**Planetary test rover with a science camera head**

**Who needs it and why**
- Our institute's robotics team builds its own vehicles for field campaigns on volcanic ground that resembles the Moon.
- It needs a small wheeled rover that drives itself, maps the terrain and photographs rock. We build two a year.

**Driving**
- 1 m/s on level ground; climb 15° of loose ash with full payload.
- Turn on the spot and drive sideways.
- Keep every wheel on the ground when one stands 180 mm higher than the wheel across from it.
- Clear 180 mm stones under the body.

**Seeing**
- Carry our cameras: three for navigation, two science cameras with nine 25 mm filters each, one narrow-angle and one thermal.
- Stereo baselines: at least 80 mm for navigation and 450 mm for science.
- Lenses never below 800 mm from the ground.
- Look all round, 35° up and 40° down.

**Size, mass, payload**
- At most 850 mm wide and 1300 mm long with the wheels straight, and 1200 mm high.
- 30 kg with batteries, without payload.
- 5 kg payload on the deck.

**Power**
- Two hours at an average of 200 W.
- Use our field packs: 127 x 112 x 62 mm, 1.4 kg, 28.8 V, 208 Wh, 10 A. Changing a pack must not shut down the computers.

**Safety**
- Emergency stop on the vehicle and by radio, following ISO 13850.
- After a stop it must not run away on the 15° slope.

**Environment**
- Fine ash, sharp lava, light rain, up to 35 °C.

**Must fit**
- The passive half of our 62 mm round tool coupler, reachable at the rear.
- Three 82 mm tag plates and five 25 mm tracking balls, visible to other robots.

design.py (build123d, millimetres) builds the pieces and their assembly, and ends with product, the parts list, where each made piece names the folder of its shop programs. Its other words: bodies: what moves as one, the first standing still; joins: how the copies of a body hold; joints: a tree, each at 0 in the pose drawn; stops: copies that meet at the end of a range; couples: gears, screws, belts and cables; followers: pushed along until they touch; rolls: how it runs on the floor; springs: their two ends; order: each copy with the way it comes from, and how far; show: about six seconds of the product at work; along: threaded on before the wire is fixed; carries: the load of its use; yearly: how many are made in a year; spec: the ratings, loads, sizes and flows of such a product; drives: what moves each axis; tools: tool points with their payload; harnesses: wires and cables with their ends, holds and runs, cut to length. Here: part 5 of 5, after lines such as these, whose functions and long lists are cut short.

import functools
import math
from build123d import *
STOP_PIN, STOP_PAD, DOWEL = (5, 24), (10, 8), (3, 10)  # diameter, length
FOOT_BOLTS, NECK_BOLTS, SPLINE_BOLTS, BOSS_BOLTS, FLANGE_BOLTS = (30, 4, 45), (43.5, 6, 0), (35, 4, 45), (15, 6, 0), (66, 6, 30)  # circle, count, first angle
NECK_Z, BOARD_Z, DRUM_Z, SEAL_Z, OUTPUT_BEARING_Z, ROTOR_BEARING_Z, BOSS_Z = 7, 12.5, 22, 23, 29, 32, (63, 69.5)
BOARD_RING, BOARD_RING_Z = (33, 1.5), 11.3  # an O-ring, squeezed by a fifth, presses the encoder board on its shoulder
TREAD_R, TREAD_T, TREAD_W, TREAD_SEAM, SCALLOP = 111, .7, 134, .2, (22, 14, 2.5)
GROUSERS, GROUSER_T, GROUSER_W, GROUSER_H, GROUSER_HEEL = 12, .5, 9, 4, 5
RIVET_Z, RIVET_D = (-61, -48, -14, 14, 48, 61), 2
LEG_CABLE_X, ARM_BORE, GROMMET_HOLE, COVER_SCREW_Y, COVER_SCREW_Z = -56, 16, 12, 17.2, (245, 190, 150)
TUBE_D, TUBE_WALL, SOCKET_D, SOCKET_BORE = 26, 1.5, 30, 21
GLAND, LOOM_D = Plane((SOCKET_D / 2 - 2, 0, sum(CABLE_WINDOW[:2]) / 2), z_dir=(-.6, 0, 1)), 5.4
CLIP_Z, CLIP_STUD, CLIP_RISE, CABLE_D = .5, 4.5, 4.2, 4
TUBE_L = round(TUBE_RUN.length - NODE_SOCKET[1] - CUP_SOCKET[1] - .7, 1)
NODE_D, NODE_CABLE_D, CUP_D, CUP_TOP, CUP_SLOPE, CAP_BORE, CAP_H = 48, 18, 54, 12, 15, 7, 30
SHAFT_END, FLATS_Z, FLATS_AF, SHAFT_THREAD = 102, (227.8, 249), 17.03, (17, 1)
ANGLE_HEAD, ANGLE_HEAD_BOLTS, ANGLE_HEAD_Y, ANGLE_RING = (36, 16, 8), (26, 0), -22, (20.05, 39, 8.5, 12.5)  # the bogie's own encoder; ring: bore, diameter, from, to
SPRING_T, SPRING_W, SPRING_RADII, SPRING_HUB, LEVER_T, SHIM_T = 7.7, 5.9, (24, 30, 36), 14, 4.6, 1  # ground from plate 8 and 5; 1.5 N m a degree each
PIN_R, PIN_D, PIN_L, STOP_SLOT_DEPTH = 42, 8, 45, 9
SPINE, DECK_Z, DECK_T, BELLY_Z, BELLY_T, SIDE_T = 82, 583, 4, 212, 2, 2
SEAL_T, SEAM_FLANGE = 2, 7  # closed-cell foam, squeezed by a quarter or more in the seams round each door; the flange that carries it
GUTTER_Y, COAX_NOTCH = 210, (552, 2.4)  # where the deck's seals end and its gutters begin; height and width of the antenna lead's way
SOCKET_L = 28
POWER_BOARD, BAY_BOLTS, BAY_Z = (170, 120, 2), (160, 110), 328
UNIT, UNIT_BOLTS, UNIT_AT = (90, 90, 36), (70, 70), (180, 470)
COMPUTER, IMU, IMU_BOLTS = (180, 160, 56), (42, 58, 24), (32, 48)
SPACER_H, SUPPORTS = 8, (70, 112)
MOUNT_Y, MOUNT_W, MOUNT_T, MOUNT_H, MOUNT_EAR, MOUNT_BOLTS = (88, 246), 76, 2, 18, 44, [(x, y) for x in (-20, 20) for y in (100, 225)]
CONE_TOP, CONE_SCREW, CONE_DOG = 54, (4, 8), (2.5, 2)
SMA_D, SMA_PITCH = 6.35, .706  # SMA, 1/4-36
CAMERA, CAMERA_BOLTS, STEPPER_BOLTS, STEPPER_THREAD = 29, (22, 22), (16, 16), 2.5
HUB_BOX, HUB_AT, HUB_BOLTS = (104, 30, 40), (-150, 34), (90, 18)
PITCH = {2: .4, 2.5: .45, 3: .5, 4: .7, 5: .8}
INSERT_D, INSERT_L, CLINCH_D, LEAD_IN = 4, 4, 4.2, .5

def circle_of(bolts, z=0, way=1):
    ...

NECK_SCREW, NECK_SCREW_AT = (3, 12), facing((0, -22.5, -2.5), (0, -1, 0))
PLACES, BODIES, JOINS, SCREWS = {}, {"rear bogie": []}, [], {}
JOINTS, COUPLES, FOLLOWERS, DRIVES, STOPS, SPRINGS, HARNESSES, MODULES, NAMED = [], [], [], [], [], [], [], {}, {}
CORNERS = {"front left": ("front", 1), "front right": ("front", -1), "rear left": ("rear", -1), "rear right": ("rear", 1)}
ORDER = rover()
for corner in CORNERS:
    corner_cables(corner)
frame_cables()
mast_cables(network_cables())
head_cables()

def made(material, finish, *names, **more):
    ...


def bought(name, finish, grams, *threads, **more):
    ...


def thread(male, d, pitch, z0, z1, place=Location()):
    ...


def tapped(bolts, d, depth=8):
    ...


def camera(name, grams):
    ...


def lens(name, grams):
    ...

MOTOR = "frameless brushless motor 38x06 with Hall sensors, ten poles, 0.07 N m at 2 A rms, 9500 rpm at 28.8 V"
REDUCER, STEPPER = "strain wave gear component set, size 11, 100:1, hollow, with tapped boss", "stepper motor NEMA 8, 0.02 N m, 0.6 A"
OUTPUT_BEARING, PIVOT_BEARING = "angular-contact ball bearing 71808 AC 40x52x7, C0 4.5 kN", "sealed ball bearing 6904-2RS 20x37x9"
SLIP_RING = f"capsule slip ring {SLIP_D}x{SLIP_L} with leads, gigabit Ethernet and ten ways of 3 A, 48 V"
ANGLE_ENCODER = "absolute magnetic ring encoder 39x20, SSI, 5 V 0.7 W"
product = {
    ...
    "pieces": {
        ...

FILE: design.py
        **made("PA12", "black paint", "Side fin", "Left gutter", "Right gutter"),
        **made("PA12", "light grey plastic", "Cable gland", "Gear guard", "Left duct", "Right duct", "Slip ring holder"),
        **made("foam", "black rubber", "Air filter"),
        **made("foam", "#9c8a5c plastic", "Door seal"),
        **made("acrylic", "clear", "Pod window"),
        **made("FR4", "green plastic", "Encoder board", "Servo board", "Power board"),
        "Stator": bought(MOTOR, "copper", 42),
        "Rotor": bought(MOTOR, "steel", 12),
        "Circular spline": bought(REDUCER, "steel", 25),
        "Wave generator": bought(REDUCER, "steel", 22),
        "Flexspline": bought(REDUCER, "steel", 15, *(thread(False, 2.5, PITCH[2.5], *BOSS_Z[::-1], p) for p in circle_of(BOSS_BOLTS))),
        "Bogie tube": bought(f"roll-wrapped carbon-fibre tube {TUBE_D}x{TUBE_WALL}, cut to {TUBE_L}", "black plastic", 48),
        "Output magnet ring": bought("diametric ring magnet 13x9x3, N42SH", "nickel", 1.5),
        "Board ring": {"bought": "ORING {}x{}".format(*BOARD_RING)},
        "Lip seal": bought("shaft seal 42x48x3", "black rubber", 1, material="rubber FKM"),
        "Dust plug": bought("blanking plug 10 mm", "black rubber", .4, material="rubber EPDM"),
        "Cable bush": bought(f"split cable bush {CABLE_D}x{GROMMET_HOLE}", "black rubber", 1, material="rubber EPDM"),
        "Cable clip": bought(f"nylon cable clip {CABLE_D} with M3 stud", "black plastic", .4, thread(True, 3, PITCH[3], 0, -CLIP_STUD)),
        "Loom bush": bought(f"split cable bush {LOOM_D}x{GROMMET_HOLE}", "black rubber", 1, material="rubber EPDM"),
        "Spout bush": bought(f"sealing cable bush {CABLE_D}x{CAP_BORE}", "black rubber", .3, material="rubber EPDM"),
        **{f"Bearing {size} {ring}": {"bought": f"BEARING {size}"} for size in (6003, 6801, 6803, 6900, 6902, 6903) for ring in ("inner", "outer")},
        "Bearing 71808 inner": bought(OUTPUT_BEARING, "steel", 12),
        "Bearing 71808 outer": bought(OUTPUT_BEARING, "steel", 19),
        "Bearing 6904 inner": bought(PIVOT_BEARING, "steel", 12),
        "Bearing 6904 outer": bought(PIVOT_BEARING, "steel", 25),
        **{name: {"bought": f"{ {'Cap': 'ISO4762', 'Button': 'ISO7380', 'Pan': 'ISO7045'}[kind]} M{d}x{length}"} for name, (kind, d, length) in SCREWS.items()},
        "Slip ring stator": bought(SLIP_RING, "black plastic", 35),
        "Slip ring rotor": bought(SLIP_RING, "black plastic", 8),
        "Set screw": {"bought": "ISO4026 M3x5"},
        "Neck set screw": {"bought": "ISO4026 M{}x{}".format(*NECK_SCREW)},
        "Mast set screw": bought("dog-point set screw ISO 4028 M4x8", "steel", .5, thread(True, 4, PITCH[4], 0, CONE_DOG[1] - CONE_SCREW[1])),
        "Magnet screw": {"bought": "ISO4026 M2x2"},
        "Door screw": bought("captive knurled screw M3x22", "blackened steel", 4, thread(True, 3, PITCH[3], -16, -22)),
        "Nut M4": {"bought": "ISO4032 M4"},
        "Rivet": {"bought": f"RIVET {RIVET_D}x{TREAD_T + GROUSER_T:g}"},
        "Insert": {"bought": f"INSERT M3x{INSERT_L}"},
        "Clinch nut": {"bought": "CLINCH M3"},
        "Standoff": {"bought": f"STANDOFF M3x{SPACER_H + SIDE_T}"},
        "Board support": bought("self-adhesive board support post 8 mm", "white plastic", .4, material="PA6"),
        "Angle ring": bought(ANGLE_ENCODER, "stainless steel", 26),
        "Angle head": bought(ANGLE_ENCODER, "black plastic", 8, *tapped(ANGLE_HEAD_BOLTS, 3, 6)[:2]),
        "Battery pad": bought("self-adhesive foam strip 50x15x3", "black rubber", .5, material="foam"),
        "Deck seal": bought(f"self-adhesive closed-cell foam strip {DECK_T}x{SEAL_T}, cut to {2 * GUTTER_Y}", "black rubber", .5, material="foam"),
        "Battery strap": bought("webbing strap 25 mm with two eyelets and a side-release buckle", "black plastic", 20),
        "Brake resistor": bought("aluminium-housed braking resistor 6.8 ohm 100 W with leads", "aluminium", 115),
        "Spring pin": bought(f"hardened dowel pin ISO 8734 {PIN_D}x{PIN_L}", "steel", 17.6),
        "Stop pin": bought("hardened dowel pin ISO 8734 {}x{}".format(*STOP_PIN), "steel", 3.7),
        "Stop pad": bought("rubber buffer {}x{}, 90 Shore A".format(*STOP_PAD), "black rubber", .8, material="rubber NBR"),
        "Dowel": {"bought": "ISO2338 {}x{}".format(*DOWEL)},
        "Spring shim": bought(f"shim ring DIN 988 20x28x{SHIM_T}", "steel", 1.2),
        "Locknut": bought("self-locking slotted nut KM3 M17x1", "steel", 12, thread(False, *SHAFT_THREAD, 0, 5)),
        "Battery": bought("lithium-ion pack 127x112x62, 28.8 V 208 Wh, 10 A, XT30 socket, with protection and thermistor", "#4a4f3c plastic", 1400),
        "Main computer": bought("industrial quad-core computer 12 V 45 W", "dark grey paint", 1700, *tapped(BAY_BOLTS, 3)),
        "Realtime computer": bought("real-time computer with CAN FD, 12 V 8 W", "dark grey paint", 380, *tapped(UNIT_BOLTS, 3)),
        "Stereo processor": bought("FPGA stereo processor 12 V 8 W", "dark grey paint", 330, *tapped(UNIT_BOLTS, 3)),
        "Network radio": bought("Ethernet switch with WLAN radio, 12 V 6 W", "dark grey paint", 300, *tapped(UNIT_BOLTS, 3)),
        "Stop receiver": bought("radio emergency-stop receiver 12 V 1 W", "yellow plastic", 220, *tapped(UNIT_BOLTS, 3)),
        "Inertial unit": bought("inertial measurement unit 5 V 0.5 W", "orange paint", 55, *tapped(IMU_BOLTS, 3)),
        "Fan": bought("fan 60x15, 12 V 1.5 W", "black plastic", 40),
        "Stop button": bought("latching emergency-stop button 22 mm, NC, 30 V 3 A", "red plastic", 35, thread(True, 22, 1, 0, -14)),
        "Panel nut M22": bought("panel nut M22x1", "black plastic", 2, thread(False, 22, 1, 0, -4)),
        "Power button": bought("latching push button 16 mm, 36 V 2 A", "black plastic", 12, thread(True, 16, 1, 0, -18)),
        "Network socket": bought("panel socket RJ45 M22", "black plastic", 20, thread(True, 22, 1, 0, -SOCKET_L)),
        "USB socket": bought("panel socket USB M16", "nickel", 16, thread(True, 16, 1, 0, -SOCKET_L)),
        "Panel nut M16": bought("panel nut M16x1", "nickel", 3, thread(False, 16, 1, 0, -3)),
        "Can antenna": bought("stud-mount antenna 868 MHz with lead", "white plastic", 80, thread(True, 12, 1, 0, -9)),
        "Can antenna nut": bought("panel nut M12x1", "nickel", 2, thread(False, 12, 1, 0, -3)),
        "Blade antenna": bought("hinged WLAN blade antenna, SMA", "black plastic", 50, thread(False, SMA_D, SMA_PITCH, 2, 9)),
        "Antenna jack": bought("SMA bulkhead jack with lead", "brass", 4, thread(True, SMA_D, SMA_PITCH, -DECK_T, 8)),
        "Antenna jack nut": bought("SMA nut 1/4-36", "brass", .4, thread(False, SMA_D, SMA_PITCH, 0, -2)),
        "Tracking ball": bought("retroreflective marker ball 25 mm with M3 stud", "light grey plastic", 8, thread(True, 3, PITCH[3], 0, -INSERT_L)),
        "Navigation camera": camera("board camera 29x29, 5 V 1.5 W", 25),
        "Wide-angle camera": camera("monochrome camera 29x29, 5 V 2.5 W", 75),
        "Narrow-angle camera": camera("colour camera 40x40, 5 V 3 W", 150),
        "Thermal camera": camera("thermal camera core 44x44, 5 V 1.5 W", 110),
        "Navigation lens": lens("lens 5 mm", 35),
        "Wide-angle lens": lens("lens 12 mm", 20),
        "Narrow-angle lens": lens("lens 50 mm", 70),
        "Thermal lens": lens("germanium lens 19 mm", 55),
        "Camera hub": bought("camera hub with Ethernet uplink and two stepper outputs, 12 V 20 W", "dark grey paint", 140, *tapped(HUB_BOLTS, 3)),
        "Filter motor": bought(STEPPER, "black paint", 55, *tapped(STEPPER_BOLTS, 2, STEPPER_THREAD)),
        "Filter motor shaft": bought(STEPPER, "steel", 4.8),
        "Filter": bought("band-pass filter 25x2", "clear", 2.5, material="glass"),
    },
    "bodies": BODIES,
    "joins": JOINS,
    "joints": JOINTS,
    "stops": STOPS,
    "springs": SPRINGS,
    "couples": COUPLES,
    "followers": FOLLOWERS,
    "drives": DRIVES,
    "harnesses": HARNESSES,
    "rolls": {"along": [0, -1, 0], "wheels": [[f"{corner} wheel", NAMED[f"{corner} wheel"]] for corner in CORNERS]},
    "tools": [{"on": "Deck mount-1", "at": [0, sum(MOUNT_Y) / 2, DECK_Z + MOUNT_T], "payload_kg": 5}],
    "carries": [{"on": ["Deck mount-1"], "newtons": 50}],
    "order": ORDER,
    "show": [
        {"move": {"roll": 450, "tilt": -20}, "seconds": 1.6},
        {"move": {"pan": -50, "front bogie": 10, "rear bogie": -10, "left filter wheel": 80, "right filter wheel": 80}, "seconds": 1.2},
        {"move": {"pan": 40, "tilt": 10, "front bogie": 0, "rear bogie": 0,
                  "front left steering": -57, "front right steering": 57, "rear left steering": 57, "rear right steering": -57}, "seconds": 1.6},
        {"move": {"pan": 0, "tilt": 0, **{f"{corner} steering": 40 for corner in CORNERS}}, "seconds": 1.7},
    ],
    "spec": {"grams": 30000, "size": [730, 1140, None], "volts": 28.8, "watts": 200, "run_hours": 2},
}
